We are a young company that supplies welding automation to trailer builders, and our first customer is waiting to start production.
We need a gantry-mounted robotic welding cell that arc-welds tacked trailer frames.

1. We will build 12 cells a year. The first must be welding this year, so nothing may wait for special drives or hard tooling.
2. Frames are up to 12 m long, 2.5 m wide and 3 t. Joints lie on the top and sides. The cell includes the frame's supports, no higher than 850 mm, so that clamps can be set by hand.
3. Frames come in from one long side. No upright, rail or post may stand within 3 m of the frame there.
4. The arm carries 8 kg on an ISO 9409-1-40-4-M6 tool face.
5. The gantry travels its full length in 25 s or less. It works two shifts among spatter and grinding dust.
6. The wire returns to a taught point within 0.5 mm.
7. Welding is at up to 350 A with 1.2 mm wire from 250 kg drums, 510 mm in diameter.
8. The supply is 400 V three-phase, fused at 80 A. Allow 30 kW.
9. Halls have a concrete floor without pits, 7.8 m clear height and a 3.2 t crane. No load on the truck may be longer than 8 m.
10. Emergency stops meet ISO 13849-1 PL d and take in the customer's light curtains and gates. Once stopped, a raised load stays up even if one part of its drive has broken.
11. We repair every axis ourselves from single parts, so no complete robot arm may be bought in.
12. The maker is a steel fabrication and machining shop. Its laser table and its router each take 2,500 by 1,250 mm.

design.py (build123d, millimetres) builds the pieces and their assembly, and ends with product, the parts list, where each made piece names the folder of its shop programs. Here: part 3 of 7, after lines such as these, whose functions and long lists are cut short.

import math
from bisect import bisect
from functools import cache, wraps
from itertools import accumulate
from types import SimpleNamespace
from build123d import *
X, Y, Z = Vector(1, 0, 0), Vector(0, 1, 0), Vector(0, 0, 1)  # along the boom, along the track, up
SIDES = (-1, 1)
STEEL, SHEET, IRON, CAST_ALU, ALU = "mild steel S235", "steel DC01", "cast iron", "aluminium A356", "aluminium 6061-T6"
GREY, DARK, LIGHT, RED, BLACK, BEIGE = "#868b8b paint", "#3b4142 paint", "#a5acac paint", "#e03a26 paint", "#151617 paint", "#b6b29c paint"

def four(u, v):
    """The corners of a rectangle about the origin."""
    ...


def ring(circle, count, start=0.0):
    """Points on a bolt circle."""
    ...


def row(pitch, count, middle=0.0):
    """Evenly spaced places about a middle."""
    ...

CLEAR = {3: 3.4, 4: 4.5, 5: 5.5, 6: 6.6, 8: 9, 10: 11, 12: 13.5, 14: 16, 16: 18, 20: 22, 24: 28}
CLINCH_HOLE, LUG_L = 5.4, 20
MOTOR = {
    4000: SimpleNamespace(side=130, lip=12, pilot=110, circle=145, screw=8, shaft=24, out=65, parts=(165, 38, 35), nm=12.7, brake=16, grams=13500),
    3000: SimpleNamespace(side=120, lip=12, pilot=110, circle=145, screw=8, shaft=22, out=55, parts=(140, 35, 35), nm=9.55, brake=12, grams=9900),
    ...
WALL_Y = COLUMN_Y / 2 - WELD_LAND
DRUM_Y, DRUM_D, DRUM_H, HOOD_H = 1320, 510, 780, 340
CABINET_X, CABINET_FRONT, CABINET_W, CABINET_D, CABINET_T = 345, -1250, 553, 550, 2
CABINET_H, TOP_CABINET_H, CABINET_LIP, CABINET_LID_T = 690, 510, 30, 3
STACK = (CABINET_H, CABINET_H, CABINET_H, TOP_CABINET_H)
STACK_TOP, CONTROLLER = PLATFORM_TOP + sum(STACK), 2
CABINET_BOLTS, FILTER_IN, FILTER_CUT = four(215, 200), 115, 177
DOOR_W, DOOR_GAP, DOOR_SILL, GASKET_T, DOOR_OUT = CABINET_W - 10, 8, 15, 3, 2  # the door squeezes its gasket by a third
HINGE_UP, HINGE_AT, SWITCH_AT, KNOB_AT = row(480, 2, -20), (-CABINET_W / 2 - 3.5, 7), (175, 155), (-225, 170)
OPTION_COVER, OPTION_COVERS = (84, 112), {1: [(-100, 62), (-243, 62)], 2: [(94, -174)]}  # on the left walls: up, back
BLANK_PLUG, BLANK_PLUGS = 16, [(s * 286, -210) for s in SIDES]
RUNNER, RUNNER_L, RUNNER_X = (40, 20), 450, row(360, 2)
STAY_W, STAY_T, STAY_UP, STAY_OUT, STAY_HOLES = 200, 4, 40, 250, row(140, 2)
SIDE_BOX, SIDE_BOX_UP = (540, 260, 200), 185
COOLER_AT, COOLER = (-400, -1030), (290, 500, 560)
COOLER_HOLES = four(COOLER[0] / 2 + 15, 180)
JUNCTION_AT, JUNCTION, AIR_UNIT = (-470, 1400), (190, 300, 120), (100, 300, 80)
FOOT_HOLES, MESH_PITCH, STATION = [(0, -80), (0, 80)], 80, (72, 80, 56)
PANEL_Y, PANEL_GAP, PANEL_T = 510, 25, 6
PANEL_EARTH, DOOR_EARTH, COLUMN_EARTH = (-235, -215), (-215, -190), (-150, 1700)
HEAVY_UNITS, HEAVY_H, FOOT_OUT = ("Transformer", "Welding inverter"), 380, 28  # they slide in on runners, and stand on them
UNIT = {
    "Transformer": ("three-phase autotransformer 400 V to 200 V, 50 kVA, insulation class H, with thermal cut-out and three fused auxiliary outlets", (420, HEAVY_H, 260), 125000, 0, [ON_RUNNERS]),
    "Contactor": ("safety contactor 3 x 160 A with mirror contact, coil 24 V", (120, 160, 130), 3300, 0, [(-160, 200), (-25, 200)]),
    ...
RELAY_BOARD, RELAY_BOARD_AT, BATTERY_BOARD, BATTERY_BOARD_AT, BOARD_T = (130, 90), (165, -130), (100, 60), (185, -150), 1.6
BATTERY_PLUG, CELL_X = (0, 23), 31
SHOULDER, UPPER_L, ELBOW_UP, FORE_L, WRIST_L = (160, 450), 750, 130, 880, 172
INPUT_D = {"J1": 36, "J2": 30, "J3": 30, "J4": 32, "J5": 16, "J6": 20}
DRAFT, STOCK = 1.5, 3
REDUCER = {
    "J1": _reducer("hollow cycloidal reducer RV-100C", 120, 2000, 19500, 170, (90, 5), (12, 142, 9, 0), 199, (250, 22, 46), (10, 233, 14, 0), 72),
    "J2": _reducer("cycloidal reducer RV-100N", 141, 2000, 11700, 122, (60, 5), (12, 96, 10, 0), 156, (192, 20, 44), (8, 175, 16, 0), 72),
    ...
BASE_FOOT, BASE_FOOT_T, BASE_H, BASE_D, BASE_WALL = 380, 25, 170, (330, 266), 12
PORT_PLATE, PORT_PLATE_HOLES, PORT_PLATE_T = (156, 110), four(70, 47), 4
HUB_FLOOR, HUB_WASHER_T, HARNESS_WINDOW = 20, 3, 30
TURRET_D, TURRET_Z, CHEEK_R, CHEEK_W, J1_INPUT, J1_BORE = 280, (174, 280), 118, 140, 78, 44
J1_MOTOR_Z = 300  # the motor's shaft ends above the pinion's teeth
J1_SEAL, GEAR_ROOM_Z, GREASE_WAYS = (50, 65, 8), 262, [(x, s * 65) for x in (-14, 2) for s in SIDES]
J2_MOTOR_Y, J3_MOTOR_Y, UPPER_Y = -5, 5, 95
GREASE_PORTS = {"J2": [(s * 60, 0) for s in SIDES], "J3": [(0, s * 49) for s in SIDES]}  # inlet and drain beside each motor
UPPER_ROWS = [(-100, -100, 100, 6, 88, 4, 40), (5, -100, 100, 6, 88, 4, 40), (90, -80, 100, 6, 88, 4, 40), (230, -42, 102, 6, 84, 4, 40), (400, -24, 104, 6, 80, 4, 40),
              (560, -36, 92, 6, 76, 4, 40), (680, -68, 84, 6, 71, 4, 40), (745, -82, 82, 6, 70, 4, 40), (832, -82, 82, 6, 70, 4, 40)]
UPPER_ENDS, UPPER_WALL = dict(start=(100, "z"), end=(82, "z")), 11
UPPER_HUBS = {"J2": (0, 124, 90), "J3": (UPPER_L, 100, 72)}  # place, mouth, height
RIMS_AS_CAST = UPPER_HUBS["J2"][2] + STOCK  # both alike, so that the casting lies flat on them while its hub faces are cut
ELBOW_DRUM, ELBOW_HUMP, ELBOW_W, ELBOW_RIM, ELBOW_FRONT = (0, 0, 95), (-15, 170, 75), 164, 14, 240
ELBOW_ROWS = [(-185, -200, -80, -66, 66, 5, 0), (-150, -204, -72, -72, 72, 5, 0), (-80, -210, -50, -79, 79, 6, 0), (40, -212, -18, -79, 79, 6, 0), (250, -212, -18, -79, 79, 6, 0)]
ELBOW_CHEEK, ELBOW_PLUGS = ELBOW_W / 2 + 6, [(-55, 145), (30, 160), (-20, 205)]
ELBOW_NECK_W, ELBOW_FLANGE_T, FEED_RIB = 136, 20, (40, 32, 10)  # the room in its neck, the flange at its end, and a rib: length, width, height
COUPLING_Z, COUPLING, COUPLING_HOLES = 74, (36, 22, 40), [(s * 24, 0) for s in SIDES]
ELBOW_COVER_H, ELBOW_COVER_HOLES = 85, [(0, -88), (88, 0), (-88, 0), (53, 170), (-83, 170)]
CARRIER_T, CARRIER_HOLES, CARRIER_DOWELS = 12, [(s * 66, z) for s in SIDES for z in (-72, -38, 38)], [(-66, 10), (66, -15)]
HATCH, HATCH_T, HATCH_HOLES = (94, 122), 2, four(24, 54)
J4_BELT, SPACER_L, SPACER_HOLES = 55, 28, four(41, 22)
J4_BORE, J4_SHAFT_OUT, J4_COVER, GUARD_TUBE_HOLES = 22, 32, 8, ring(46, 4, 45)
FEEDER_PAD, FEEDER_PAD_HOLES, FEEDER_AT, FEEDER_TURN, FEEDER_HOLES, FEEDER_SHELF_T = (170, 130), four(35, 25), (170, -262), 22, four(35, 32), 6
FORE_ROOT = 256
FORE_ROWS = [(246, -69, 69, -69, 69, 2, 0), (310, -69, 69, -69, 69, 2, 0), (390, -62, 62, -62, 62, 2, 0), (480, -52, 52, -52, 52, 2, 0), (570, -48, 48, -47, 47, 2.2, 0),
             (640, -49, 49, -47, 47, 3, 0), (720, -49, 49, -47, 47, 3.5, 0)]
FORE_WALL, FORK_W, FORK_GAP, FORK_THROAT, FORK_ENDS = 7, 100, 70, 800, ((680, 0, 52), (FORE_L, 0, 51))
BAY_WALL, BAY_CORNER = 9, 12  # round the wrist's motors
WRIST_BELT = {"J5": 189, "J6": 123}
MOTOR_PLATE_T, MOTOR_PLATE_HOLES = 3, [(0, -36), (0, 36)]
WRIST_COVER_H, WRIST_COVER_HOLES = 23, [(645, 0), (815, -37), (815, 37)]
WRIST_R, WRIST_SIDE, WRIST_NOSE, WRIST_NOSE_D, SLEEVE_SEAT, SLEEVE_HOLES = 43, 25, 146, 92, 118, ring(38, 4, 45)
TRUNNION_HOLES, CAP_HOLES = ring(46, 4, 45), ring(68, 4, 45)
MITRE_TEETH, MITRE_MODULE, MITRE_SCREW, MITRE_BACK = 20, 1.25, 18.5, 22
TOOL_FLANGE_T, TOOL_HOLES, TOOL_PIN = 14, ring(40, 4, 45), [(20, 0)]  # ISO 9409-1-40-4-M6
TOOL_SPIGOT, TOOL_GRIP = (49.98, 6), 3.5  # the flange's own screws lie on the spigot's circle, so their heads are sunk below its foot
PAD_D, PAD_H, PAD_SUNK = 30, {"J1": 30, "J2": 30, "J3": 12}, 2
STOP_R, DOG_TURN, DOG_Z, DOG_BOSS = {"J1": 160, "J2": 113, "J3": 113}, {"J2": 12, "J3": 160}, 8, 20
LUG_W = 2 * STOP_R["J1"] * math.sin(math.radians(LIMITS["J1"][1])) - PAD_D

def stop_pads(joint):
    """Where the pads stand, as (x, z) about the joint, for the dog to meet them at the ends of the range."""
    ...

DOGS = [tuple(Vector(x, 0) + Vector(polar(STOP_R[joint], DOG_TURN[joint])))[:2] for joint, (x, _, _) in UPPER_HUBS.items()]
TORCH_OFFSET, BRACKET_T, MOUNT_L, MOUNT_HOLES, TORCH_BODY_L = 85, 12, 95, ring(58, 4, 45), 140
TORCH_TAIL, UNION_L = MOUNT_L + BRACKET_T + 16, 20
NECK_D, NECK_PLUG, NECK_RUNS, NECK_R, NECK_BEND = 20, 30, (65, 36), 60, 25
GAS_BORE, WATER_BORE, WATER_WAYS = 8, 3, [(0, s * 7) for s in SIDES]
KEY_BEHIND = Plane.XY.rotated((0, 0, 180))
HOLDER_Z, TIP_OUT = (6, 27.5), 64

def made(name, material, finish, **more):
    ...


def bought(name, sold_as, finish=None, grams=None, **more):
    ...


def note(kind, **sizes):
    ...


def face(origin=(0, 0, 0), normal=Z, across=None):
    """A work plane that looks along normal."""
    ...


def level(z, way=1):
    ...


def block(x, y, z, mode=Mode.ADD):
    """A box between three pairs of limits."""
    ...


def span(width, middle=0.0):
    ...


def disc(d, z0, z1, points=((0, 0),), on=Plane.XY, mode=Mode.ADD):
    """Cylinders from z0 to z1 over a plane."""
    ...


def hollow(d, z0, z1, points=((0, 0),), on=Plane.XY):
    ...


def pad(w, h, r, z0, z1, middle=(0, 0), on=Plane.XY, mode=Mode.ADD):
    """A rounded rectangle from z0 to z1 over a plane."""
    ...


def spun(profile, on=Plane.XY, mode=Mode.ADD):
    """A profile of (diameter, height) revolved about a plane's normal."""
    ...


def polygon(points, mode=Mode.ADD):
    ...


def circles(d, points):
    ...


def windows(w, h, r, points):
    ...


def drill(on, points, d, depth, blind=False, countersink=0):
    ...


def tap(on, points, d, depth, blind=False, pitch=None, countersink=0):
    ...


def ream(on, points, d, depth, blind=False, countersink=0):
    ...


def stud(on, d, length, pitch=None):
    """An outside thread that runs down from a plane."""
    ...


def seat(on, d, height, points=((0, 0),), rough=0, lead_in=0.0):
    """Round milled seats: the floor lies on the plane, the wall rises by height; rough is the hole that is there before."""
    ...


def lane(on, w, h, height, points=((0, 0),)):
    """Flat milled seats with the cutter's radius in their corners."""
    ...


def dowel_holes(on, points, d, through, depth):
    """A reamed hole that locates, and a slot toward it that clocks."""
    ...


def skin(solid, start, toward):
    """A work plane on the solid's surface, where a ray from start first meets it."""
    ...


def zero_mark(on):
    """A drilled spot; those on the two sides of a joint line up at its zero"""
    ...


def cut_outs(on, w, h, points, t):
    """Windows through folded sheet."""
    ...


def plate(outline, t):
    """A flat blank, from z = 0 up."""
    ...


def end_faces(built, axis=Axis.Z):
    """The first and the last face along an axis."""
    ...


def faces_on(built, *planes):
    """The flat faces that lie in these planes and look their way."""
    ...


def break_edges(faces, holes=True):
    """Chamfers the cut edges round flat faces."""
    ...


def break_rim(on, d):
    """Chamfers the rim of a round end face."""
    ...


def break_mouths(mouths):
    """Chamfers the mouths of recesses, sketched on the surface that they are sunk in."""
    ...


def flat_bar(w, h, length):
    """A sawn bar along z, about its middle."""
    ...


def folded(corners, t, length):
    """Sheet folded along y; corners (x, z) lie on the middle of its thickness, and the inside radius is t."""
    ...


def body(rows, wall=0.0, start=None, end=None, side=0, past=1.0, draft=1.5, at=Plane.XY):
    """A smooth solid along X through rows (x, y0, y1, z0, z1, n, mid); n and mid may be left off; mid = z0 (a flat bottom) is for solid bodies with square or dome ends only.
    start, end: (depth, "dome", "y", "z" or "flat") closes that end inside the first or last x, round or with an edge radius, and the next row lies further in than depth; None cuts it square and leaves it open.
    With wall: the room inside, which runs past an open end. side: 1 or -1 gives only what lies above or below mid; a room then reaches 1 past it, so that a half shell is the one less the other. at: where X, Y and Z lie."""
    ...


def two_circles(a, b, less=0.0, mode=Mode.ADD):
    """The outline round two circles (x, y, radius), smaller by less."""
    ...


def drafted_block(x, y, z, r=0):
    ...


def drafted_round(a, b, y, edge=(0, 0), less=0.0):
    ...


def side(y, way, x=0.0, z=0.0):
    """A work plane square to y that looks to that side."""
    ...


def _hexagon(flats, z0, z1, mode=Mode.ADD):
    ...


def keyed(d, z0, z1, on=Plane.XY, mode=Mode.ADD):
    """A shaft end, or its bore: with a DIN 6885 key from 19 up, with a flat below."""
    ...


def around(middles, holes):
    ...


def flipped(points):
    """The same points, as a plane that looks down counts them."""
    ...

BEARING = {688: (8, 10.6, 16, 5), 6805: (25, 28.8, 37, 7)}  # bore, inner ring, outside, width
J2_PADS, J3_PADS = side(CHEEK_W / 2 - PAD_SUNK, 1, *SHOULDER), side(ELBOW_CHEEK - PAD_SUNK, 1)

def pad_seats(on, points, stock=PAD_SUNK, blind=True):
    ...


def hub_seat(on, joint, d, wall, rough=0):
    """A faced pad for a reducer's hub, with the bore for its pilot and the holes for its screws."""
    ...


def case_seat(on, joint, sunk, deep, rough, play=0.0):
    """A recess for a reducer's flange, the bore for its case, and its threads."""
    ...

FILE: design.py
@cache
def turret_casting():
    (low, top), cheek, root = TURRET_Z, (*SHOULDER, CHEEK_R), (64, 275, 48)
    with BuildPart() as outer:
        disc(TURRET_D, low - 10, top + 10)
        fillet(outer.edges().sort_by(Axis.Z)[-1], 14)
        add(drafted_block(span(400), span(300), (low - 5.5, top + 5)), mode=Mode.INTERSECT)
        add(drafted_block(span(MOTOR[2000].side, -J1_INPUT), span(MOTOR[2000].side), (top - 10, J1_MOTOR_Z + 4.5)))  # seat of the J1 motor
        add(drafted_block((TURRET_D / 2 - 10, STOP_R["J1"] + 12), span(LUG_W), (low - 5.5, low + 36)))  # stop lug
        add(drafted_round(cheek, root, span(CHEEK_W), (12, 12)))
        spun([(0, 0), (176, 0), (188, 6), (196, 70), (0, 70)], side(J2_MOTOR_Y - STOCK, -1, *SHOULDER), Mode.SUBTRACT)
        spun([(0, -10), (35, -10), (34, 0), (36, 24), (142, 24), (148, 27), (150, 54), (184, 54), (190, 57), (191, 75), (0, 75)], side(0, 1, *SHOULDER), Mode.SUBTRACT)
        for s in SIDES:
            spun([(0, 0), (40, 0), (48, 4), (54, 65), (0, 65)], side(12 * s, s, 88, 322), Mode.SUBTRACT)
    with BuildPart() as room:
        spun([(0, low - 6), (246, low - 6), (246, 209), (238, 213), (191, 213), (191, GEAR_ROOM_Z - 6), (179, GEAR_ROOM_Z), (0, GEAR_ROOM_Z)])
    return outer.part, room.part


def motor_seat(on, watts, wall, rough=0):
    m = MOTOR[watts]
    seat(on.offset(-4), m.pilot, 4, rough=rough, lead_in=0.5)
    seat(on.offset(-wall), 40, wall - 4, rough=rough)
    tap(on, ring(m.circle, 4, 45), m.screw, 18 if watts > 1000 else 10, blind=True)


@made("Turret", IRON, BLACK)
def make_turret():
    (outer, room), (low, top) = turret_casting(), TURRET_Z
    flange = BASE_H + REDUCER["J1"].flange[2]
    with BuildPart() as turret:
        add(outer)
        add(room, mode=Mode.SUBTRACT)
        drill(level(top + 4), GREASE_WAYS, 8, top + 5 - GEAR_ROOM_Z)  # it is held by them on the table before they are tapped
        tap(level(top + 4), GREASE_WAYS, 10, 14, blind=True)
        seat(level(low, -1), TURRET_D + 6, 6, rough=246)
        lane(level(low, -1), 60, 44, 12, [(STOP_R["J1"] - 8, 0)])
        case_seat(level(flange, -1), "J1", flange - low, 44, rough=180, play=0.1)
        j1_motor = face((-J1_INPUT, 0, J1_MOTOR_Z))
        lane(j1_motor, 110, 110, 6)
        motor_seat(j1_motor, 2000, 41)
        seat(level(GEAR_ROOM_Z + J1_SEAL[2], -1), *J1_SEAL[1:], lead_in=0.6)
        seat(level(top + 6, -1), J1_SEAL[0] + 2, top + 6 - GEAR_ROOM_Z - J1_SEAL[2])
        case_seat(side(UPPER_Y - REDUCER["J2"].flange[2], 1, *SHOULDER), "J2", 20, 30, rough=148)
        seat(side(UPPER_Y - REDUCER["J2"].length - 2, 1, *SHOULDER), 130, STOCK, rough=34)
        seat(side(J2_MOTOR_Y, -1, *SHOULDER), 146, STOCK, rough=34)
        motor_seat(side(J2_MOTOR_Y, -1, *SHOULDER), 2000, 27, rough=34)
        tap(side(J2_MOTOR_Y, -1, *SHOULDER), GREASE_PORTS["J2"], 8, 26)
        pad_seats(J2_PADS, flipped(stop_pads("J2")))
        zero_mark(skin(outer, (0, 300, low + 10), -Y))
        zero_mark(skin(outer, (400, 52, SHOULDER[1]), -X))
    return turret.part


@cache
def upper_arm_casting():
    with BuildPart() as outer:
        add(body(UPPER_ROWS, **UPPER_ENDS))
        for x, mouth, height in UPPER_HUBS.values():
            spun([(0, -STOCK), (mouth + 4, -STOCK), (mouth + 14, 30), (0, 30)], face((x, 0, 0)))
            spun([(0, 45), (mouth + 38, 45), (mouth + 34, RIMS_AS_CAST), (0, RIMS_AS_CAST)], face((x, 0, 0)))
        for dog in DOGS:
            spun([(0, 0), (30, 0), (22, DOG_Z), (0, DOG_Z)], face((*dog, 0)), Mode.SUBTRACT)
    with BuildPart() as room:
        add(body(UPPER_ROWS, UPPER_WALL, **UPPER_ENDS))
        hollow(30, 0, DOG_Z + DOG_BOSS, DOGS)
        for x, mouth, height in UPPER_HUBS.values():
            hollow(mouth + 20, 0, HUB_FLOOR + 2, [(x, 0)])
            hollow(mouth + 28, height - 18, height, [(x, 0)])
            spun([(0, HUB_FLOOR + 2), (mouth - 6, HUB_FLOOR + 2), (mouth - 12, height + 40), (0, height + 40)], face((x, 0, 0)))
    return outer.part, room.part


def upper_arm_plugs():
    return [face(skin(upper_arm_casting()[0], (*dog, 200), -Z).origin) for dog in DOGS]


@made("Upper arm", CAST_ALU, RED)
def make_upper_arm():
    """x runs from the shoulder to the elbow, z outward from the reducers' faces."""
    outer, room = upper_arm_casting()
    with BuildPart() as arm:
        add(outer)
        add(room, mode=Mode.SUBTRACT)
        for joint, (x, mouth, height) in UPPER_HUBS.items():
            seat(face((x, 0, height)), mouth + 40, RIMS_AS_CAST - height, rough=mouth - 12)
            seat(face((x, 0, HUB_FLOOR + 2)), mouth, height - HUB_FLOOR - 2, rough=mouth - 12)
            seat(face((x, 0, HUB_FLOOR)), mouth - 4, 2)
            hub_seat(face((x, 0, 0), -Z), joint, mouth + 12, HUB_FLOOR)
            tap(face((x, 0, height)), ring(mouth + 16, 4, 45), 4, 10, blind=True)
        break_edges(faces_on(arm, level(0, -1), *[level(height) for _, _, height in UPPER_HUBS.values()]), holes=False)
        for hole in upper_arm_plugs():  # screws pass both walls here to hold it on the table
            drill(hole, [(0, 0)], 8, UPPER_WALL + 2)
            tap(hole, [(0, 0)], 10, UPPER_WALL + 2)
        drill(level(DOG_Z, -1), flipped(DOGS), 8, DOG_BOSS)
        tap(level(DOG_Z, -1), flipped(DOGS), 12, DOG_BOSS)
        zero_mark(skin(outer, (0, 300, 30), -Y))
        zero_mark(skin(outer, (UPPER_L, -300, 30), Y))
    return arm.part


@made("{} hub washer", "steel C45", "zinc steel")
def make_hub_washer(joint):  # it keeps the screws' heads from sinking into the aluminium
    r = REDUCER[joint]
    with BuildPart() as washer:
        with BuildSketch() as outline:
            Circle(UPPER_HUBS[joint][1] / 2 - 2.5)
            circles(r.pilot[0] + 6, [(0, 0)])
            circles(CLEAR[r.hub_bolts[0]], r.hub_holes)
        plate(outline, HUB_WASHER_T)
    return washer.part


@made("{} hub cap", "PA12", RED)
def make_hub_cap(joint):
    mouth = UPPER_HUBS[joint][1]
    with BuildPart() as cap:
        with BuildSketch(Plane.XZ) as section:
            polygon([(mouth / 2 - 4, 0), (mouth / 2 + 16, 0), (mouth / 2 + 16, 4), (mouth / 2, 4), (mouth / 2 - 14, 15), (17, 15), (17, 12), (mouth / 2 - 16, 12)])
            fillet(section.vertices().group_by(Axis.Y)[-1].sort_by(Axis.X)[-1], 12)
        revolve(axis=Axis.Z)
        hollow(CLEAR[4], 0, 4, ring(mouth + 16, 4, 45))
    return cap.part


ACROSS = Plane((0, 0, 0), X, Y)  # lofts that are parted at y = 0


@cache
def elbow_casting():
    half, flange, wall = ELBOW_W / 2, ELBOW_FRONT - ELBOW_FLANGE_T, -ELBOW_NECK_W / 2
    with BuildPart() as outer:
        add(body(ELBOW_ROWS, start=(30, "z"), at=ACROSS))
        add(drafted_block((-300, ELBOW_FRONT + 4.5), span(200), (-50, 300)), mode=Mode.INTERSECT)
        add(drafted_round(ELBOW_DRUM, ELBOW_HUMP, (-half - STOCK, ELBOW_CHEEK), (0, 10)))
        add(drafted_round((*stop_pads("J3")[1], 20), (80, 32, 21), (-10, ELBOW_CHEEK)))  # boss for a stop pad
        add(drafted_block(span(100, FEEDER_PAD[0]), (-half - STOCK, 10), span(80, FEEDER_PAD[1]), 12))
        spun([(0, 32), (110, 32), (116, 35), (118, 58), (148, 58), (154, 61), (157, 90), (0, 90)], side(0, 1), Mode.SUBTRACT)
    with BuildPart() as room:
        add(body([*ELBOW_ROWS[:3], (-45, *ELBOW_ROWS[2][1:])], 12, start=(30, "z"), at=ACROSS))
        pad(ELBOW_NECK_W, 164, 35, 30, flange, (0, 115), Plane.YZ)
        with BuildSketch(level(FEEDER_PAD[1])):  # as the wire feeder's pad freezes, it draws metal from the flange through this rib
            polygon([(flange - FEED_RIB[0], wall), (flange, wall), (flange, wall + FEED_RIB[2])])
        extrude(amount=FEED_RIB[1] / 2, both=True, mode=Mode.SUBTRACT)
        pad(110, 140, 12, 60, ELBOW_FRONT + 10, (0, 105), Plane.YZ)
        with BuildSketch(side(half - 12, -1)):
            two_circles(ELBOW_DRUM, ELBOW_HUMP, ELBOW_RIM)
        extrude(amount=2 * half)
        hollow(2 * ELBOW_DRUM[2] - 4, 0, 100, on=side(J3_MOTOR_Y - STOCK, 1))
    return outer.part, room.part


HATCH_SEAT, COUPLING_SEAT = side(76, 1, 180, 115), side(J3_MOTOR_Y - STOCK, -1, 0, COUPLING_Z)
LAMP_SEAT = face(Vector(ELBOW_HUMP[0], 48, ELBOW_HUMP[1]) + Z.rotate(Axis.Y, -20) * (ELBOW_HUMP[2] - 0.4), Z.rotate(Axis.Y, -20), Y)


@made("Elbow housing", CAST_ALU, RED)
def make_elbow_housing():
    (outer, room), right, front = elbow_casting(), side(-ELBOW_W / 2, -1), face((ELBOW_FRONT, 0, ELBOW_UP), X)
    with BuildPart() as elbow:
        add(outer)
        add(room, mode=Mode.SUBTRACT)
        lane(right, 340, 360, STOCK, [(65, 75)])
        seat(side(J3_MOTOR_Y, -1), 116, STOCK)
        motor_seat(side(J3_MOTOR_Y, -1), 1000, 25)
        case_seat(side(UPPER_Y - REDUCER["J3"].flange[2], 1), "J3", 34, 26, rough=114)
        seat(side(UPPER_Y - REDUCER["J3"].length - 2, 1), 100, STOCK)
        lane(HATCH_SEAT, HATCH[0] + 2, HATCH[1] + 2, 4)
        lane(HATCH_SEAT.offset(-10), HATCH[0] - 26, HATCH[1] - 28, 10)
        tap(HATCH_SEAT, HATCH_HOLES, 4, 11)
        lane(front, 180, 210, 5, [(0, -15)])
        break_edges(faces_on(elbow, right, front), holes=False)
        tap(front, CARRIER_HOLES, 6, 15, blind=True)
        ream(front, CARRIER_DOWELS, 6, 10, blind=True)
        tap(right, ELBOW_COVER_HOLES, 4, 10, blind=True)
        tap(right, around([FEEDER_PAD], FEEDER_PAD_HOLES), 6, 15)
        tap(LAMP_SEAT, [(0, 0)], 12, ELBOW_RIM + 1)
        tap(side(J3_MOTOR_Y, -1), GREASE_PORTS["J3"], 8, 24)
        tap(COUPLING_SEAT, COUPLING_HOLES, 4, 8, blind=True)
        for place, in_boss in zip(flipped(stop_pads("J3")), (False, True)):
            pad_seats(J3_PADS, [place], blind=in_boss)
        with BuildSketch(side(ELBOW_CHEEK, 1)) as seats:
            Circle(REDUCER["J3"].flange[0] / 2 + 2)
            with Locations(flipped(stop_pads("J3"))[0]):
                Circle(PAD_D / 2 + 2)
        break_mouths(seats)
        with BuildSketch(HATCH_SEAT.offset(HATCH_T)) as recess:
            RectangleRounded(HATCH[0] + 2, HATCH[1] + 2, 10)
        break_mouths(recess)
        drill(side(ELBOW_CHEEK, 1), flipped(ELBOW_PLUGS), 8, 18)  # it is held by them on the table before they are tapped
        tap(side(ELBOW_CHEEK, 1), flipped(ELBOW_PLUGS), 10, 18)
        zero_mark(skin(outer, (-300, 70, 0), X))
    return elbow.part


def _shell(a, b, height, edge, holes, less=0.0):
    """A printed cover over two circles, open at z = 0, with sunk screws."""
    with BuildPart() as cover:
        for wall, mode in ((0, Mode.ADD), (2.5, Mode.SUBTRACT)):
            with BuildPart(mode=mode) as form:
                with BuildSketch():
                    two_circles(a, b, less + wall)
                extrude(amount=height - wall)
                fillet(form.edges().group_by(Axis.Z)[-1], edge - wall)
                if wall:
                    hollow(15, 0, height, holes)
        hollow(10, 4, height, holes)
        hollow(CLEAR[4] + 0.3, 0, 4, holes)
    return cover.part


@made("Elbow cover", "PA12", RED)
def make_elbow_cover():
    with BuildPart() as cover:
        add(_shell(ELBOW_DRUM, ELBOW_HUMP, ELBOW_COVER_H, 28, ELBOW_COVER_HOLES, -1))
        hollow(32, 0, ELBOW_COVER_H, [(-10, 110)])  # the harness's way in
    return cover.part


@made("Belt hatch", SHEET, RED)
def make_belt_hatch():  # over the J4 belt and its motor's screws
    with BuildPart() as hatch:
        with BuildSketch() as outline:
            RectangleRounded(*HATCH, 10)
            circles(CLEAR[4], HATCH_HOLES)
        plate(outline, HATCH_T)
    return hatch.part


@made("J4 carrier", ALU, RED)
def make_j4_carrier():
    r, front = REDUCER["J4"], level(CARRIER_T)
    with BuildPart() as carrier:
        with BuildSketch() as outline:
            with Locations((0, -15)):
                RectangleRounded(156, 192, 38)
            circles(r.pilot[0] - 4, [(0, 0)])
        plate(outline, CARRIER_T)
        drill(front, CARRIER_HOLES, CLEAR[6], CARRIER_T)
        seat(level(0), r.pilot[0], CARRIER_T, rough=r.pilot[0] - 4, lead_in=0.5)
        drill(front, r.hub_holes, CLEAR[5], CARRIER_T)
        dowel_holes(front, CARRIER_DOWELS, 6, CARRIER_T, CARRIER_T)
        tap(front, around([(0, -J4_BELT)], SPACER_HOLES), 4, CARRIER_T)
        zero_mark(skin(carrier.part, (200, 0, CARRIER_T / 2), -X))
    return carrier.part


@made("J4 guard tube", "PA12", "white plastic")
def make_j4_guard_tube():  # it keeps the wrist's leads off the fast input shaft that they pass through
    outside, end = J4_BORE - 1.5, -J4_COVER - REDUCER["J4"].length - J4_SHAFT_OUT - 6
    with BuildPart() as tube:
        spun([(outside - 3, end + 2), (outside - 2, end), (outside, end), (outside, -4), (INPUT_D["J4"] - 0.2, -4), (INPUT_D["J4"] - 0.2, 0), (56, 0), (56, 3), (outside + 4, 3), (outside - 1, 1), (outside - 3, -3)])
        hollow(CLEAR[3], 0, 3, GUARD_TUBE_HOLES)
    return tube.part


def _motor_plate(watts, size, holes, along):
    m = MOTOR[watts]
    with BuildSketch() as outline:
        RectangleRounded(*size, 6)
        circles(m.pilot + 0.4, [(0, 0)])
        circles(CLEAR[m.screw], ring(m.circle, 4, 45))
        with Locations(*holes):  # the motor slides 2 each way to set the belt's tension
            SlotCenterToCenter(4, CLEAR[4], rotation=along, mode=Mode.SUBTRACT)
    plate(outline, MOTOR_PLATE_T)


@made("J4 motor plate", SHEET, "zinc steel")
def make_j4_motor_plate():
    with BuildPart() as holder:
        _motor_plate(200, (96, 64), SPACER_HOLES, 90)
    return holder.part


@made("Wrist motor plate", SHEET, "zinc steel")
def make_wrist_motor_plate():
    with BuildPart() as holder:
        _motor_plate(100, (46, 85), MOTOR_PLATE_HOLES, 0)
    return holder.part


def _throat(x, width, mode):
    """What lies beyond the fork's throat, which is bevelled for the wrist's swing."""
    half = [(x, 22), (x - 32, 60), (x + 180, 60)]
    with BuildSketch(Plane.XZ) as outline:
        polygon(half + flipped(half)[::-1])
    extrude(outline.sketch, width / 2, both=True, mode=mode)


@cache
def forearm_casting():
    with BuildPart() as outer:
        add(body(FORE_ROWS, at=ACROSS))
        add(drafted_block((FORE_ROOT - 4.5, 1000), span(160), span(200)), mode=Mode.INTERSECT)
        add(drafted_round(*FORK_ENDS, span(FORK_W + 2 * STOCK)))
    with BuildPart() as room:
        with BuildSketch(Plane.XZ):  # the motors' bay follows the round ends of the cheeks, so that the wall stays even there
            two_circles(*FORK_ENDS, BAY_WALL)
        extrude(amount=FORK_W / 2 - BAY_WALL, both=True)
        fillet(room.faces().filter_by(Plane.XZ).edges(), BAY_CORNER)
        _throat(FORK_THROAT - BAY_WALL, FORK_W, Mode.SUBTRACT)
        add(body([(310, *FORE_ROWS[1][1:]), *FORE_ROWS[2:-1], (670, *FORE_ROWS[-2][1:])], FORE_WALL, at=ACROSS))
        disc(78, FORE_ROOT - 10, 320, on=Plane.YZ)
    with BuildPart() as gap:
        _throat(FORK_THROAT, FORK_GAP, Mode.ADD)
    return outer.part, room.part, gap.part


@made("Forearm", CAST_ALU, RED)
def make_forearm():
    (outer, room, gap), r, arm = forearm_casting(), REDUCER["J5"], (FORK_W - FORK_GAP) / 2
    with BuildPart() as forearm:
        add(outer)
        add([room, gap], mode=Mode.SUBTRACT)
        for s, centres in zip((1, -1), WRIST_BELT.values()):
            cheek = side(s * FORK_W / 2, s)
            lane(cheek, 330, 120, STOCK, [(780, 0)])
            seat(cheek.offset(-11), 58, 11, [(FORE_L - c, 0) for c in WRIST_BELT.values()])
            tap(cheek, around([(FORE_L - centres, 0)], MOTOR_PLATE_HOLES), 4, 13)
            tap(cheek, WRIST_COVER_HOLES, 4, arm)
        left, right = side(WRIST_SIDE + r.flange[1], 1, FORE_L), side(-FORK_W / 2, -1, FORE_L)
        seat(left, r.flange[0] + 1, 6)
        seat(left.offset(-10), r.body, 10, lead_in=0.5)
        tap(left, r.case_holes, 4, 9)
        seat(right.offset(-arm - 1), 56, arm + 1, lead_in=0.5)
        tap(right, CAP_HOLES, 4, arm)
        flange = ELBOW_FRONT + CARRIER_T + REDUCER["J4"].flange[2]
        seat(face((FORE_ROOT, 0, 0), -X), 146, 5, rough=76)
        case_seat(face((flange, 0, 0), -X), "J4", flange - FORE_ROOT, 22, rough=76)
        break_edges(faces_on(forearm, *[side(s * FORK_W / 2, s) for s in SIDES]), holes=False)
        break_rim(face((FORE_ROOT, 0, 0), -X), 2 * FORE_ROWS[0][2])
        zero_mark(skin(outer, (FORE_ROOT + 8, 300, 0), -Y))
        zero_mark(skin(outer, (FORE_L + 200, FORK_GAP / 2 + arm / 2, 0), -X))
    return forearm.part


@made("Wrist cover", "PA12", RED)
def make_wrist_cover():
    with BuildPart() as cover:
        with Locations((-FORE_L, 0)):
            add(_shell(*FORK_ENDS, WRIST_COVER_H, 14, WRIST_COVER_HOLES, 2))
        with BuildSketch(level(WRIST_COVER_H)), Locations((-100, 0)):  # raised panel
            SlotOverall(225, 46)
        extrude(amount=1.5, taper=45)
    return cover.part


@cache
def wrist_casting():
    with BuildPart() as outer:
        spun([(0, 60), (46, 60), (66, 88), (WRIST_NOSE_D - 6, 108), (WRIST_NOSE_D, 118), (WRIST_NOSE_D, WRIST_NOSE + 10), (0, WRIST_NOSE + 10)], Plane.YZ)
        add(drafted_block((0, WRIST_NOSE + 4), span(120), span(120)), mode=Mode.INTERSECT)
        add(drafted_round((0, 0, WRIST_R), (100, 0, 36), span(60), (7, 7)))
    with BuildPart() as room:
        spun([(0, 0), (26, 0), (34, 24), (34, 92), (24, 97), (24, 121), (42, 121), (42, 129), (56, 129), (62, 132), (62, WRIST_NOSE + 10), (0, WRIST_NOSE + 10)], Plane.YZ)
    return outer.part, room.part

@made("Wrist housing", CAST_ALU, RED)
def make_wrist_housing():
    (outer, room), right, nose = wrist_casting(), side(-WRIST_SIDE, -1), face((WRIST_NOSE, 0, 0), X)
    with BuildPart() as wrist:
        add(outer)
        add(room, mode=Mode.SUBTRACT)
        seat(right, 56, 6)
        seat(side(WRIST_SIDE - 7, -1), 38, 2 * WRIST_SIDE - 7, lead_in=0.4)
        tap(right, TRUNNION_HOLES, 3, 6, blind=True)
        hub_seat(side(WRIST_SIDE, 1), "J5", 66, 7)
        seat(nose, WRIST_NOSE_D + 6, 5, rough=62)
        seat(nose.offset(-20), REDUCER["J6"].body, 20, rough=42, lead_in=0.5)
        tap(nose, REDUCER["J6"].case_holes, 4, 12, blind=True)
        sleeve = face((SLEEVE_SEAT, 0, 0), X)
        seat(sleeve, 48, 8, rough=22)
        seat(sleeve.offset(-26), 30, 26, rough=22, lead_in=0.4)
        tap(sleeve, SLEEVE_HOLES, 3, 7, blind=True)
        for s in SIDES:  # grease inlet and drain of the mitre gears
            tap(level(s * WRIST_R, s), [(0, 0)], 8, WRIST_R - 18)
        zero_mark(skin(outer, (60, 200, 0), -Y))
        zero_mark(skin(outer, (WRIST_NOSE - 8, 0, 200), -Z))
    return wrist.part


def turned(outside, inside=()):
    """A turned piece from its outer and inner profile, both as (diameter, z) with z rising."""
    spun([*outside, *(reversed(inside) if inside else [(0, outside[-1][1]), (0, outside[0][1])])])
    note("turned", outside=outside, inside=inside)


def _bearing_bore(start, shoulders, end):
    """An N7 seat for a 688 bearing at each end."""
    (low, high), tight = shoulders, 15.99
    return [(16.6, start), (tight, start + 0.3), (tight, low), (13.5, low), (13.5, high), (tight, high), (tight, end - 0.3), (16.6, end)]


@made("Wrist trunnion", "steel C45", "blackened steel")
def make_wrist_trunnion():  # z counts from the wrist's centre
    with BuildPart() as trunnion:
        turned([(37.2, 22.5), (37.98, 22.9), (37.98, 25), (54, 25), (54, 30), (28, 30), (28, 38), (25.01, 38), (25.01, 52.5), (24, 53)],
               _bearing_bore(22.5, (28, 48), 53))
        drill(level(WRIST_SIDE, -1), TRUNNION_HOLES, CLEAR[3], 5)
    return trunnion.part


@made("Bearing cap", ALU, "aluminium")
def make_bearing_cap():
    with BuildPart() as cap:
        turned([(55, 37), (55.98, 37.5), (55.98, 50), (79, 50), (79, 53), (78, 53.5)], [(37.8, 37), (36.99, 37.4), (36.99, 45.5), (33, 45.5), (33, 53.5)])
        drill(level(53.5), CAP_HOLES, CLEAR[4], 3.5)
    return cap.part


@made("J6 sleeve", ALU, "aluminium")
def make_j6_sleeve():
    with BuildPart() as sleeve:
        turned([(25, 24), (26, 24.5), (26, 95), (29.98, 98), (29.98, SLEEVE_SEAT), (46, SLEEVE_SEAT), (46, SLEEVE_SEAT + 4)],
               _bearing_bore(24, (29, 117), SLEEVE_SEAT + 4))
        drill(level(SLEEVE_SEAT + 4), SLEEVE_HOLES, CLEAR[3], 4)
    return sleeve.part


def _shaft(start, shoulders, end, flat):
    """A shaft of 8 with a collar between its bearings, and a flat at each end."""
    (low, high), slip, tight, width = shoulders, 7.99, 8.009, BEARING[688][3]
    turned([(7.2, start), (slip, start + 0.4), (slip, low - width - 0.5), (tight, low - width), (tight, low), (10, low), (10, high), (tight, high), (tight, high + width), (slip, high + width + 0.5), (slip, end - 0.4), (7.2, end)])
    for ends in ((start - 1, MITRE_BACK), (end - flat, end + 1)):
        block((3.5, 5), span(10), ends, Mode.SUBTRACT)
        note("flat", x=3.5, ends=ends)


@made("J6 cross shaft", "alloy steel 42CrMo4", "blackened steel")
def make_j6_cross_shaft():
    with BuildPart() as shaft:
        _shaft(11, (28, 48), 67, 11)
    return shaft.part


@made("J6 drive shaft", "alloy steel 42CrMo4", "blackened steel")
def make_j6_drive_shaft():
    with BuildPart() as shaft:
        _shaft(11, (29, 117), 140, 14)
    return shaft.part


@made("Tool flange", "steel C45", "nickel")
def make_tool_flange():
    """z = 0 lies on the reducer's hub."""
    r, t, (spigot, rise) = REDUCER["J6"], TOOL_FLANGE_T, TOOL_SPIGOT
    foot = t - rise
    with BuildPart() as flange:
        turned([(62, 0), (63, 0.5), (63, foot - 0.5), (62, foot), (spigot, foot), (spigot, t - 0.5), (spigot - 1, t)],
               [(30.6, 0), (30, 0.3), (30, 3), (25, 3), (25, t - 0.5), (26, t)])
        seat(level(TOOL_GRIP), 8, t - TOOL_GRIP, r.hub_holes)
        drill(level(TOOL_GRIP), r.hub_holes, CLEAR[4], TOOL_GRIP)
        tap(level(t), TOOL_HOLES, 6, t)
        ream(level(t), TOOL_PIN, 6, t)
        zero_mark(skin(flange.part, (100, 0, foot / 2), -X))
    return flange.part


# ---------------------------------------------------------------- torch and wire feed

@made("Torch bracket", ALU, BLACK)
def make_torch_bracket():
    with BuildPart() as bracket:
        with BuildSketch() as outline:
            two_circles((0, 0, 34), (TORCH_OFFSET, 0, 40))
            circles(36, [(TORCH_OFFSET, 0)])
        plate(outline, BRACKET_T)
        drill(level(BRACKET_T), TOOL_HOLES, CLEAR[6], BRACKET_T)
        ream(level(BRACKET_T), TOOL_PIN, 6, BRACKET_T)
        drill(level(BRACKET_T), around([(TORCH_OFFSET, 0)], MOUNT_HOLES), CLEAR[5], BRACKET_T)
    return bracket.part


@bought("Collision mount", "insulated torch collision sensor, contact 24 V normally closed", "#2a1d1d paint", 750)
def make_collision_mount():
    with BuildPart() as mount:
        spun([(24, 0), (78, 0), (78, 30), (72, 32), (72, 38), (78, 40), (78, 60), (56, 72), (56, MOUNT_L), (24, MOUNT_L)])
        keyed(30, MOUNT_L - 26, MOUNT_L, KEY_BEHIND, Mode.SUBTRACT)
        tap(level(0, -1), MOUNT_HOLES, 5, 12)
        tap(face((28, 0, MOUNT_L - 12), X), [(0, 0)], 6, 14)
    return mount.part


def _torch_ways(z0, z1):
    """Gas and liner in the middle, water out and back beside them."""
    hollow(GAS_BORE, z0, z1)
    hollow(WATER_BORE, z0, z1, WATER_WAYS)


@bought("Torch body", "insulated body of a water-cooled robot MIG torch, 500 A, keyed to its mount and to the neck", "#7a2a22 paint", 620)
def make_torch_body():
    top = TORCH_BODY_L
    with BuildPart() as torch:
        spun([(0, 14 - TORCH_TAIL), (22, 14 - TORCH_TAIL), (22, 0), (48, 0), (48, 45), (36, top - 30), (36, top - 2), (32, top), (0, top)])
        keyed(29.96, -25, 0, KEY_BEHIND)
        stud(level(14 - TORCH_TAIL), 22, 14, pitch=1.5)
        keyed(NECK_D, top - NECK_PLUG, top, KEY_BEHIND, Mode.SUBTRACT)
        _torch_ways(-TORCH_TAIL, top)
        tap(face((18, 0, top - NECK_PLUG / 2), X), [(0, 0)], 6, 9)
    return torch.part


@bought("Torch cable union", "end of the torch cable: sealed plug for current, gas, liner and water, with union nut M22x1.5", "black plastic", 140)
def make_torch_cable_union():  # z = 0 is the end of the torch body's tail
    with BuildPart() as union:
        disc(34, -UNION_L, 12)
        tap(level(12), [(0, 0)], 22, 12, pitch=1.5)
        _torch_ways(-UNION_L, 0)
    return union.part


NECK_END = Pos(-NECK_R, 0, NECK_RUNS[0]) * Rot(0, -NECK_BEND, 0) * Pos(NECK_R, 0, NECK_RUNS[1])


@bought("Torch neck", "water-cooled torch neck 25 degrees, 500 A, in an insulating sheath, with a keyed and sealed plug", "nickel", 380)
def make_torch_neck():
    end = Plane(NECK_END)
    with BuildPart() as neck:
        with BuildLine(Plane.XZ) as path:
            straight = Line((0, -NECK_PLUG), (0, NECK_RUNS[0]))
            bend = JernArc(straight @ 1, straight % 1, NECK_R, NECK_BEND)
            Line(bend @ 1, bend @ 1 + (bend % 1) * (NECK_RUNS[1] - 12))
        with BuildSketch(level(-NECK_PLUG)) as section:
            Circle(NECK_D / 2 - 0.02)
            circles(GAS_BORE, [(0, 0)])
            circles(WATER_BORE, WATER_WAYS)
        sweep(section.sketch, path.line)
        block((-NECK_D / 2 - 2.4, 1 - NECK_D / 2), span(6), (-NECK_PLUG, 0))  # key
        spun([(NECK_D - 1, 0), (28, 0), (28, 8), (NECK_D - 1, 16)])  # the collar sets its length
        spun([(0, -12), (24, -12), (24, -9), (0, -9)], end)
        stud(end.offset(HOLDER_Z[0]), 20, HOLDER_Z[0] + 9, pitch=1)
        spun([(10, -12), (18, -12), (18, -4), (10, -4)], end, Mode.SUBTRACT)  # the water turns here, under the nozzle's and the tip holder's threads
        hollow(GAS_BORE, -12, HOLDER_Z[0], on=end)
        tap(end.offset(HOLDER_Z[0]), [(0, 0)], 10, 8, pitch=1)
    return neck.part


@bought("Tip holder", "screw-in contact tip holder M10x1 to M6 with gas ports", "brass", 22)
def make_tip_holder():  # z = 0 is the neck's end
    low, high = HOLDER_Z
    with BuildPart() as holder:
        spun([(0, low), (13, low), (13, high - 0.5), (12, high), (0, high)])
        stud(level(low), 10, 7, pitch=1)
        hollow(7, low - 7, 14.5)
        hollow(5, low, high)
        tap(level(high), [(0, 0)], 6, 10)
        hollow(3, *span(14), on=face((0, 0, 12), X))  # gas ports
    return holder.part


@bought("Gas nozzle", "screw-on gas nozzle, bore 16, with its insulating bush M20x1", "copper", 85)
def make_gas_nozzle():
    with BuildPart() as nozzle:
        spun([(19, -5), (20.4, -5), (20.4, -9), (27.5, -9), (27.5, 26), (19, 50), (16, 50), (22, 26), (22, 6), (19, 6)])
        tap(level(-5, -1), [(0, 0)], 20, 11, pitch=1)
    return nozzle.part


@bought("Contact tip", "contact tip M6 x 28 for 1.2 wire, CuCrZr, with the wire's end", "copper", 9)
def make_contact_tip():
    with BuildPart() as tip:
        spun([(0, 0), (8, 0), (8, 14), (5, 22), (1.2, 22), (1.2, TIP_OUT - HOLDER_Z[1]), (0, TIP_OUT - HOLDER_Z[1])])
        stud(level(0), 6, 7)
    return tip.part


FEEDER_SHELF_Z = 55
FEEDER = Pos(*FEEDER_AT, FEEDER_SHELF_Z + FEEDER_SHELF_T / 2) * Rot(0, 0, FEEDER_TURN)
FEEDER_SHELF = Plane((FEEDER_PAD[0], 0, 0), Y, Z).location


@made("Feeder bracket", STEEL, BLACK)
def make_feeder_bracket():
    wall = -ELBOW_W / 2 - FEEDER_SHELF_T / 2
    with BuildPart() as bracket:
        folded([(-365, FEEDER_SHELF_Z), (wall, FEEDER_SHELF_Z), (wall, 172)], FEEDER_SHELF_T, 136)
        drill(face((wall - FEEDER_SHELF_T / 2, 0, FEEDER_PAD[1]), -X), FEEDER_PAD_HOLES, 7, FEEDER_SHELF_T)
        drill(Plane(FEEDER_SHELF.inverse() * FEEDER), FEEDER_HOLES, 7, FEEDER_SHELF_T)
    return bracket.part


@bought("Wire feeder", "four-roll servo wire feeder 42 V 100 W with gas valve, on an insulating foot", BLACK, 4200)
def make_wire_feeder():
    with BuildPart() as feeder:
        pad(210, 96, 8, 0, 20, (-25, 0))
        pad(150, 90, 10, 20, 105, (-20, 0))
        disc(68, -190, -90, on=face((0, -15, 62), X))  # motor
        disc(38, 105, 122, four(28, 21), face((-20, 0, 0)))  # feed rolls
        disc(16, 0, 85, [(-48, 0), (8, 0)], face((0, 0, 92), -Y))  # pressure screws
        disc(48, 50, 130, on=face((0, 0, 80), X))  # torch socket
        tap(level(0, -1), FEEDER_HOLES, 6, 14)
    return feeder.part


@bought("Servo lamp", "servo-on signal lamp 24 V, stud M12", "#9a9d98 plastic", 110)
def make_servo_lamp():
    with BuildPart() as lamp:
        spun([(0, 0), (24, 0), (24, 3), (70, 3), (70, 18), (56, 20), (54, 42), (40, 52), (0, 54)])
        stud(level(0), 12, 12)
    return lamp.part


def board_holes(size):
    return four(size[0] / 2 - 5, size[1] / 2 - 5)


@made("Connector plate", STEEL, BLACK)
def make_connector_plate():
    with BuildPart() as cover:
        with BuildSketch() as outline:
            RectangleRounded(*PORT_PLATE, 6)
            circles(CLEAR[5], PORT_PLATE_HOLES)
            circles(34, [(0, 0)])
        plate(outline, PORT_PLATE_T)
        tap(level(PORT_PLATE_T), board_holes(BATTERY_BOARD) + four(22, 22), 3, PORT_PLATE_T)
    return cover.part


@bought("Harness socket", "keyed 48-pole robot harness socket with its plug, 16 A a pin", "aluminium", 140)
def make_harness_socket():
    with BuildPart() as socket:
        pad(54, 54, 4, 0, 3)
        disc(44, 3, 45)
        hollow(30, 0, 10)
        hollow(CLEAR[3], 0, 3, four(22, 22))
    return socket.part


def _board(size, window=0):
    with BuildSketch() as outline:
        Rectangle(*size)
        circles(3.2, board_holes(size))
        if window:
            circles(window, [(0, 0)])
    extrude(outline.sketch, BOARD_T)


@made("Encoder battery board", "FR4", "green plastic")
def make_encoder_battery_board():
    with BuildPart() as board:
        _board(BATTERY_BOARD, HARNESS_WINDOW)
        hollow(2.64, 0, BOARD_T, [(s * CELL_X + 6 * end, 23.24 * end) for s in SIDES for end in SIDES])  # for the cell holders' pegs
    return board.part


@made("Brake relay board", "FR4", "green plastic")
def make_brake_relay_board():
    with BuildPart() as board:
        _board(RELAY_BOARD)
    return board.part


# ---------------------------------------------------------------- cabinets

def door_holes(height, hinged=False):
    return four(CABINET_W / 2 - 20, height / 2 - 40)[2 * hinged:]


def cabinet_glands(height):
    return [(y, 170) for y in (row(110, 4) if height == TOP_CABINET_H else (-270, -170))]


def _cabinet_wall(wall, s, height, hinged=False):
    """A lip for the door, a side and half of the back; the front is z = 0, and y is up. Gives the side's outer face."""
    x, near, far = s * (CABINET_W - CABINET_T) / 2, -CABINET_T / 2, CABINET_T / 2 - CABINET_D
    folded([(x - s * CABINET_LIP, near), (x, near), (x, far), (0, far)], CABINET_T, height - 2 * CABINET_LID_T)
    break_edges(end_faces(wall, Axis.Y))
    if not hinged:
        drill(level(0), [(u, v) for u, v in door_holes(height) if u * s > 0], CLINCH_HOLE, CABINET_T)
    return face((s * CABINET_W / 2, 0, -CABINET_D / 2), X * s)


@made("Cabinet left wall {}", SHEET, BEIGE)
def make_cabinet_left_wall(storey):
    k = storey - 1
    with BuildPart() as wall:
        outside = _cabinet_wall(wall, -1, STACK[k], k == CONTROLLER)
        drill(outside, cabinet_glands(STACK[k]), 44, CABINET_T)
        if k in OPTION_COVERS:
            cut_outs(outside, OPTION_COVER[0] - 12, OPTION_COVER[1] - 12, OPTION_COVERS[k], CABINET_T)
        if k == 1:
            drill(outside, [(y, 0) for y in span(SIDE_BOX[1] + 24, SIDE_BOX_UP)], CLEAR[6], CABINET_T)
        if k == CONTROLLER:
            drill(outside, BLANK_PLUGS, BLANK_PLUG, CABINET_T)
    return wall.part


def filter_places(height):
    return [(s * (height / 2 - FILTER_IN), 0) for s in SIDES]


@made("Cabinet right wall {}", SHEET, BEIGE)
def make_cabinet_right_wall(height):
    with BuildPart() as wall:
        cut_outs(_cabinet_wall(wall, 1, height), FILTER_CUT, FILTER_CUT, filter_places(height), CABINET_T)  # filtered air goes in below and out through the fan
    return wall.part


@made("Door sill", STEEL, BEIGE)
def make_door_sill():  # the gasket's seat above and below the opening
    with BuildPart() as sill:
        flat_bar(DOOR_SILL, DOOR_SILL, CABINET_W - CABINET_T - 2 * CABINET_LIP)
    return sill.part


@made("Unit runner", STEEL, BEIGE)
def make_unit_runner():
    with BuildPart() as runner:
        flat_bar(*RUNNER, RUNNER_L)
        tap(face((0, RUNNER[1] / 2, -RUNNER_L / 2), Y), [(0, -UNIT[name][1][2] - FOOT_OUT) for name in HEAVY_UNITS], 8, RUNNER[1])
    return runner.part


@made("Cabinet stay", STEEL, GREY)
def make_cabinet_stay():  # it ties the top of the stack to the column
    with BuildPart() as stay:
        folded([(STAY_T / 2, STAY_UP + 20), (STAY_T / 2, STAY_T / 2), (STAY_OUT + 25, STAY_T / 2)], STAY_T, STAY_W)
        drill(level(STAY_T), [(STAY_OUT, y) for y in STAY_HOLES], 10, STAY_T)
        drill(face((STAY_T, 0, STAY_UP), X), [(y, 0) for y in STAY_HOLES], 10, STAY_T)
    return stay.part


@made("Cabinet floor", SHEET, BEIGE)
def make_cabinet_floor():
    with BuildPart() as floor:
        with BuildSketch() as outline:
            RectangleRounded(CABINET_W, CABINET_D, 4)
            circles(10, CABINET_BOLTS)
            windows(300, 70, 20, [(0, -215)])  # cable way through the stack
        plate(outline, CABINET_LID_T)
        break_edges(end_faces(floor))
    return floor.part


@made("Cabinet roof", SHEET, BEIGE)
def make_cabinet_roof():
    with BuildPart() as roof:
        with BuildSketch() as outline:
            RectangleRounded(CABINET_W, CABINET_D, 4)
            circles(10, [(x, -WALL_Y - STAY_OUT - CABINET_FRONT - CABINET_D / 2) for x in STAY_HOLES])
        plate(outline, CABINET_LID_T)
        break_edges(end_faces(roof), holes=False)
    return roof.part


def _door(door, height, *fitting, hinged=False):
    """fitting: the size and place of a hole for a switch or knob."""
    with BuildSketch() as outline:
        RectangleRounded(DOOR_W, height - 2 * DOOR_GAP, 6)
        circles(5, [*door_holes(height, hinged), DOOR_EARTH])
        if fitting:
            circles(*fitting)
    plate(outline, CABINET_T)
    break_edges(end_faces(door), holes=False)


@made("Transformer door", SHEET, BEIGE)
def make_transformer_door():
    with BuildPart() as door:
        _door(door, CABINET_H, CLEAR[6], [KNOB_AT])
    return door.part


@made("Cabinet door", SHEET, BEIGE)
def make_cabinet_door():
    with BuildPart() as door:
        _door(door, CABINET_H)
    return door.part


@made("Controller door", SHEET, BEIGE)
def make_controller_door():
    with BuildPart() as door:
        _door(door, CABINET_H, 22.5, [SWITCH_AT], hinged=True)
    return door.part


@made("Top cabinet door", SHEET, BEIGE)
def make_top_cabinet_door():
    with BuildPart() as door:
        _door(door, TOP_CABINET_H)
    return door.part


@bought("Door gasket {}", "self-adhesive EPDM foam strip 3 thick, laid round a door {} high", "black rubber", material="foam")
def make_door_gasket(height):
    with BuildPart() as gasket:
        pad(DOOR_W - 2, height - 2 * DOOR_GAP - 2, 6, -GASKET_T, 0)
        pad(CABINET_W - 2 * CABINET_LIP, height - 2 * (CABINET_LID_T + DOOR_SILL), 2, -GASKET_T, 0, mode=Mode.SUBTRACT)
        hollow(6, -GASKET_T, 0, door_holes(height))
    return gasket.part


HINGE = "weld-on lift-off flag hinge 60 long, steel"


@bought("Door hinge pin", HINGE, BEIGE, material=STEEL)
def make_door_hinge_pin():
    """Both halves lie as on the cabinet's front, about the hinge's middle."""
    with BuildPart() as half:
        spun([(0, -30), (12, -30), (12, 0), (6, 0), (6, 20), (0, 22)], side(0, 1))
        block((0.5, 3.5), (-30, 0), (-35, 0))
    return half.part


@bought("Door hinge socket", HINGE, BEIGE, material=STEEL)
def make_door_hinge_socket():
    with BuildPart() as half:
        disc(12, 0, 30, on=side(0, 1))
        block((0, 32), (0, 30), (DOOR_OUT + CABINET_T - HINGE_AT[1], 0))
        hollow(6.1, 0, 23, on=side(0, 1))
    return half.part


@bought("Door latch", "lever screw M4 for a cabinet door", "black plastic", 18)
def make_door_latch():
    with BuildPart() as latch:
        disc(16, 0, 14)
        pad(100, 16, 6, 8, 14, (-44, 0))
        stud(level(0), 4, 10)
    return latch.part


@bought("Door knob", "round pull knob 50, stud M6", "black plastic", 30)
def make_door_knob():
    with BuildPart() as knob:
        spun([(0, 0), (22, 0), (18, 14), (50, 20), (50, 28), (36, 34), (0, 35)])
        stud(level(0), 6, 10)
    return knob.part


def ears(height):
    return [(0, y) for y in span(height + 24)]


def unit_ears(name):
    """What stands on runners has its upper ear only."""
    return ears(UNIT[name][1][1])[name in HEAVY_UNITS:]


@made("Mounting panel {}", STEEL, BEIGE)
def make_mounting_panel(height):  # drilled alike for all cabinets of a height
    holes = {hole for name, (*_, k, places) in UNIT.items() if STACK[k] == height for hole in around(places, unit_ears(name))}
    board_at, board_size = (RELAY_BOARD_AT, RELAY_BOARD) if height == CABINET_H else (BATTERY_BOARD_AT, BATTERY_BOARD)
    with BuildPart() as panel:
        with BuildSketch() as outline:
            Rectangle(CABINET_W - 2 * CABINET_T, height - 2 * PANEL_GAP)
        plate(outline, PANEL_T)
        tap(level(PANEL_T), [*sorted(holes), PANEL_EARTH], 6, PANEL_T)
        tap(level(PANEL_T), around([board_at], board_holes(board_size)), 3, PANEL_T)
    return panel.part


def _case(size, r=6):
    """A bought unit's case on z = 0, with an ear above and below."""
    w, h, d = size
    pad(w, h, r, 0, d)
    pad(min(w - 2 * r, 60), h + 44, 4, 0, 3)
    hollow(CLEAR[6], 0, 3, ears(h))


@bought("{}", lambda name: UNIT[name][0], "#55595c paint", lambda name: UNIT[name][2])
def make_cabinet_unit(name):
    w, h, d = UNIT[name][1]
    with BuildPart() as unit:
        _case((w, h, d))
        if name in HEAVY_UNITS:
            block(span(w), (-h, -h / 2), (0, d), Mode.SUBTRACT)
            block(span(w - 16), (-h / 2, 4 - h / 2), (d, d + FOOT_OUT + 14))  # front foot
            hollow(10, 0, 4, [(x, -d - FOOT_OUT) for x in RUNNER_X], side(-h / 2, 1))
        with Locations(*[(x, h / 8, d) for x in row(14, int(w / 14) - 1)]):  # cooling slots
            Box(6, h / 2, 10, mode=Mode.SUBTRACT)
        block(span(w - 16), (10 - h / 2, 34 - h / 2), (d, d + 12))  # terminals
    return unit.part


def _snap_in(w, h):
    """A collar with two barbs that snaps into a window of a cabinet's wall; the wall's outside is z = 0."""
    pad(w - 0.4, h - 0.4, 2, -10, 0)
    block(span(w + 1), span(h / 3), (-CABINET_T - 2, -CABINET_T))
    pad(w - 3, h - 3, 1, -10, 0, mode=Mode.SUBTRACT)


def _filter_grille():  # the mat behind its louvres is left off
    _snap_in(FILTER_CUT, FILTER_CUT)
    pad(FILTER_CUT + 27, FILTER_CUT + 27, 8, 0, 24)
    pad(FILTER_CUT - 3, FILTER_CUT - 3, 1, 0, 21, mode=Mode.SUBTRACT)
    with Locations(*[(x, 0, 22) for x in row(10, 17)]):
        Box(7, FILTER_CUT - 9, 6, mode=Mode.SUBTRACT)


@bought("Cabinet filter", "snap-in louvre with fine filter mat, IP54, for a window of 177", "#c4c6c0 plastic", 350, material="ABS")
def make_cabinet_filter():
    with BuildPart() as grille:
        _filter_grille()
    return grille.part


@bought("Cabinet fan", "snap-in filter fan 200 V 40 W, 250 m3/h, IP54, for a window of 177", "#c4c6c0 plastic", 1100, material="ABS")
def make_cabinet_fan():
    with BuildPart() as fan:
        _filter_grille()
        pad(FILTER_CUT - 0.4, FILTER_CUT - 0.4, 2, -12, -10)
        disc(168, -40, -12)
        hollow(160, -40, -10)
        disc(60, -38, -12)
        with Locations((0, 0, -25)), PolarLocations(54, 5):
            Box(56, 32, 2, rotation=(45, 0, 0))
    return fan.part


@bought("Option cover", "snap-in blanking cover for a connector window of 100 x 72", "black plastic", 45, material="ABS")
def make_option_cover():
    with BuildPart() as cover:
        _snap_in(OPTION_COVER[0] - 12, OPTION_COVER[1] - 12)
        pad(*OPTION_COVER, 4, 0, 4)
    return cover.part


@bought("Blanking plug", "rubber blanking plug for a hole of 16", "black rubber", material="rubber")
def make_blanking_plug():
    with BuildPart() as bung:
        spun([(0, -5), (BLANK_PLUG + 1.4, -5), (BLANK_PLUG + 1.4, -CABINET_T), (BLANK_PLUG, -CABINET_T), (BLANK_PLUG, 0), (28, 0), (24, 3), (0, 4)])
    return bung.part


def gland_bores(cables):
    """Size and place of a grommet's bores, side by side."""
    sizes = [int(d) for d in cables.split("+")]
    return [(d, edge - (d + 1 + sum(sizes) + len(sizes)) / 2) for d, edge in zip(sizes, accumulate(d + 1 for d in sizes))]


@bought("Cable grommet {}", "rubber sealing grommet IP54 with strain relief, for a hole of 44 and cables of {}", "black rubber", material="rubber")
def make_cable_grommet(cables):
    with BuildPart() as grommet:
        spun([(0, -5), (46, -5), (46, -CABINET_T), (44, -CABINET_T), (44, 0), (64, 0), (64, 10), (48, 45), (0, 45)])
        for d, off in gland_bores(cables):
            hollow(d, -5, 45, [(0, off)])
    return grommet.part


MUSHROOM = [(0, 0), (34, 0), (34, 14), (42, 16), (42, 26), (30, 32), (0, 33)]


@bought("Controller switch", "door-mounted on and off switch 24 V with lever handle, for a hole of 22", "#dcdcd6 plastic", 320)
def make_controller_switch():
    with BuildPart() as switch:
        pad(100, 215, 8, 0, 12)
        disc(44, 12, 28)
        pad(26, 180, 10, 28, 44)
        stud(level(0), 22, 45, pitch=1.5)
    return switch.part


@bought("Ring nut", "ring nut M22x1.5 for a panel switch", "black plastic", 4)
def make_ring_nut():
    with BuildPart() as nut:
        _hexagon(28, 0, 10)
        tap(level(10), [(0, 0)], 22, 10, pitch=1.5)
    return nut.part


@bought("Stop station", "enclosed emergency stop button IP65, two normally closed contacts", "#d9b310 plastic", 260)
def make_stop_station():  # at hand height on both ends of the fence and on the column's back
    with BuildPart() as station:
        _case(STATION)
        spun(MUSHROOM, level(STATION[2]))
    return station.part


@bought("Operator station", "enclosed emergency stop button IP65, two normally closed contacts, with reset and start buttons and a socket for the teach pendant", "#d9b310 plastic", 700)
def make_operator_station():
    with BuildPart() as station:
        _case((3 * STATION[0], *STATION[1:]))
        spun(MUSHROOM, face((-STATION[0], 0, STATION[2])))
        disc(28, STATION[2], STATION[2] + 12, [(x, 0) for x in row(42, 3, 35)])
    return station.part


@bought("Air exhaust unit", "air filter and regulator with a monitored two-channel exhaust valve 24 V", "#25302f paint", 2600)
def make_air_exhaust_unit():  # a stop vents the wire helper, the cleaner and the rail clamps
    with BuildPart() as unit:
        _case(AIR_UNIT)
    return unit.part


@bought("Edge trim {}", "rubber U edge trim, cut to line a cable opening {} long", "black rubber", material="rubber")
def make_edge_trim(w, h, r, wall):
    with BuildPart() as trim:
        pad(w, h, r, 0, wall)
        for z in (-2, wall):
            pad(w + 20, h + 20, r + 10, z, z + 2)
        pad(w - 4, h - 4, r - 2, -2, wall + 2, mode=Mode.SUBTRACT)
    return trim.part


@bought("Breaker box", "enclosed main switch and circuit breaker 400 V 80 A", BEIGE, 9000)
def make_breaker_box():
    with BuildPart() as box:
        _case(SIDE_BOX)
        pad(70, 120, 6, SIDE_BOX[2], SIDE_BOX[2] + 18, (SIDE_BOX[0] / 2 - 45, 0))
    return box.part


@bought("Junction box", "terminal box IP65 for lamps, cameras and switches", "#c4c6c0 paint", 3500)
def make_junction_box():
    with BuildPart() as box:
        _case(JUNCTION)
        pad(JUNCTION[0] - 16, JUNCTION[1] - 16, 4, JUNCTION[2], JUNCTION[2] + 8)
    return box.part


@bought("Torch cooler", "water cooler for the torch, 200 V 300 W, with pump and fan", "#dcdcd6 paint", 32000)
def make_torch_cooler():
    w, d, h = COOLER
    with BuildPart() as cooler:
        with BuildSketch(Plane.YZ):
            polygon([(-d / 2, 0), (d / 2, 0), (d / 2, h), (130 - d / 2, h), (-d / 2, h - 70)])
        extrude(amount=w / 2, both=True)
        pad(w + 56, 400, 8, 0, 4)
        hollow(10, 0, 4, COOLER_HOLES)
        block(span(w - 30), (-d / 2 - 40, -d / 2), (40, 300))
        with Locations(*[(0, -d / 2 - 40, z) for z in row(24, 9, 170)]):
            Box(w - 80, 16, 12, mode=Mode.SUBTRACT)
        disc(60, h, h + 18, [(0, -60)])
    return cooler.part


# ---------------------------------------------------------------- fittings

@bought("Wire drum", "drum of 250 kg welding wire 1.2", "#d8342c paint", 262000)
def make_wire_drum():
    with BuildPart() as drum:
        spun([(0, 0), (DRUM_D, 0), (DRUM_D, 25), (DRUM_D - 8, 28), (DRUM_D - 8, DRUM_H - 28), (DRUM_D, DRUM_H - 25), (DRUM_D, DRUM_H), (DRUM_D - 20, DRUM_H), (DRUM_D - 20, DRUM_H - 90), (320, DRUM_H - 90), (320, 10), (0, 10)])
    return drum.part
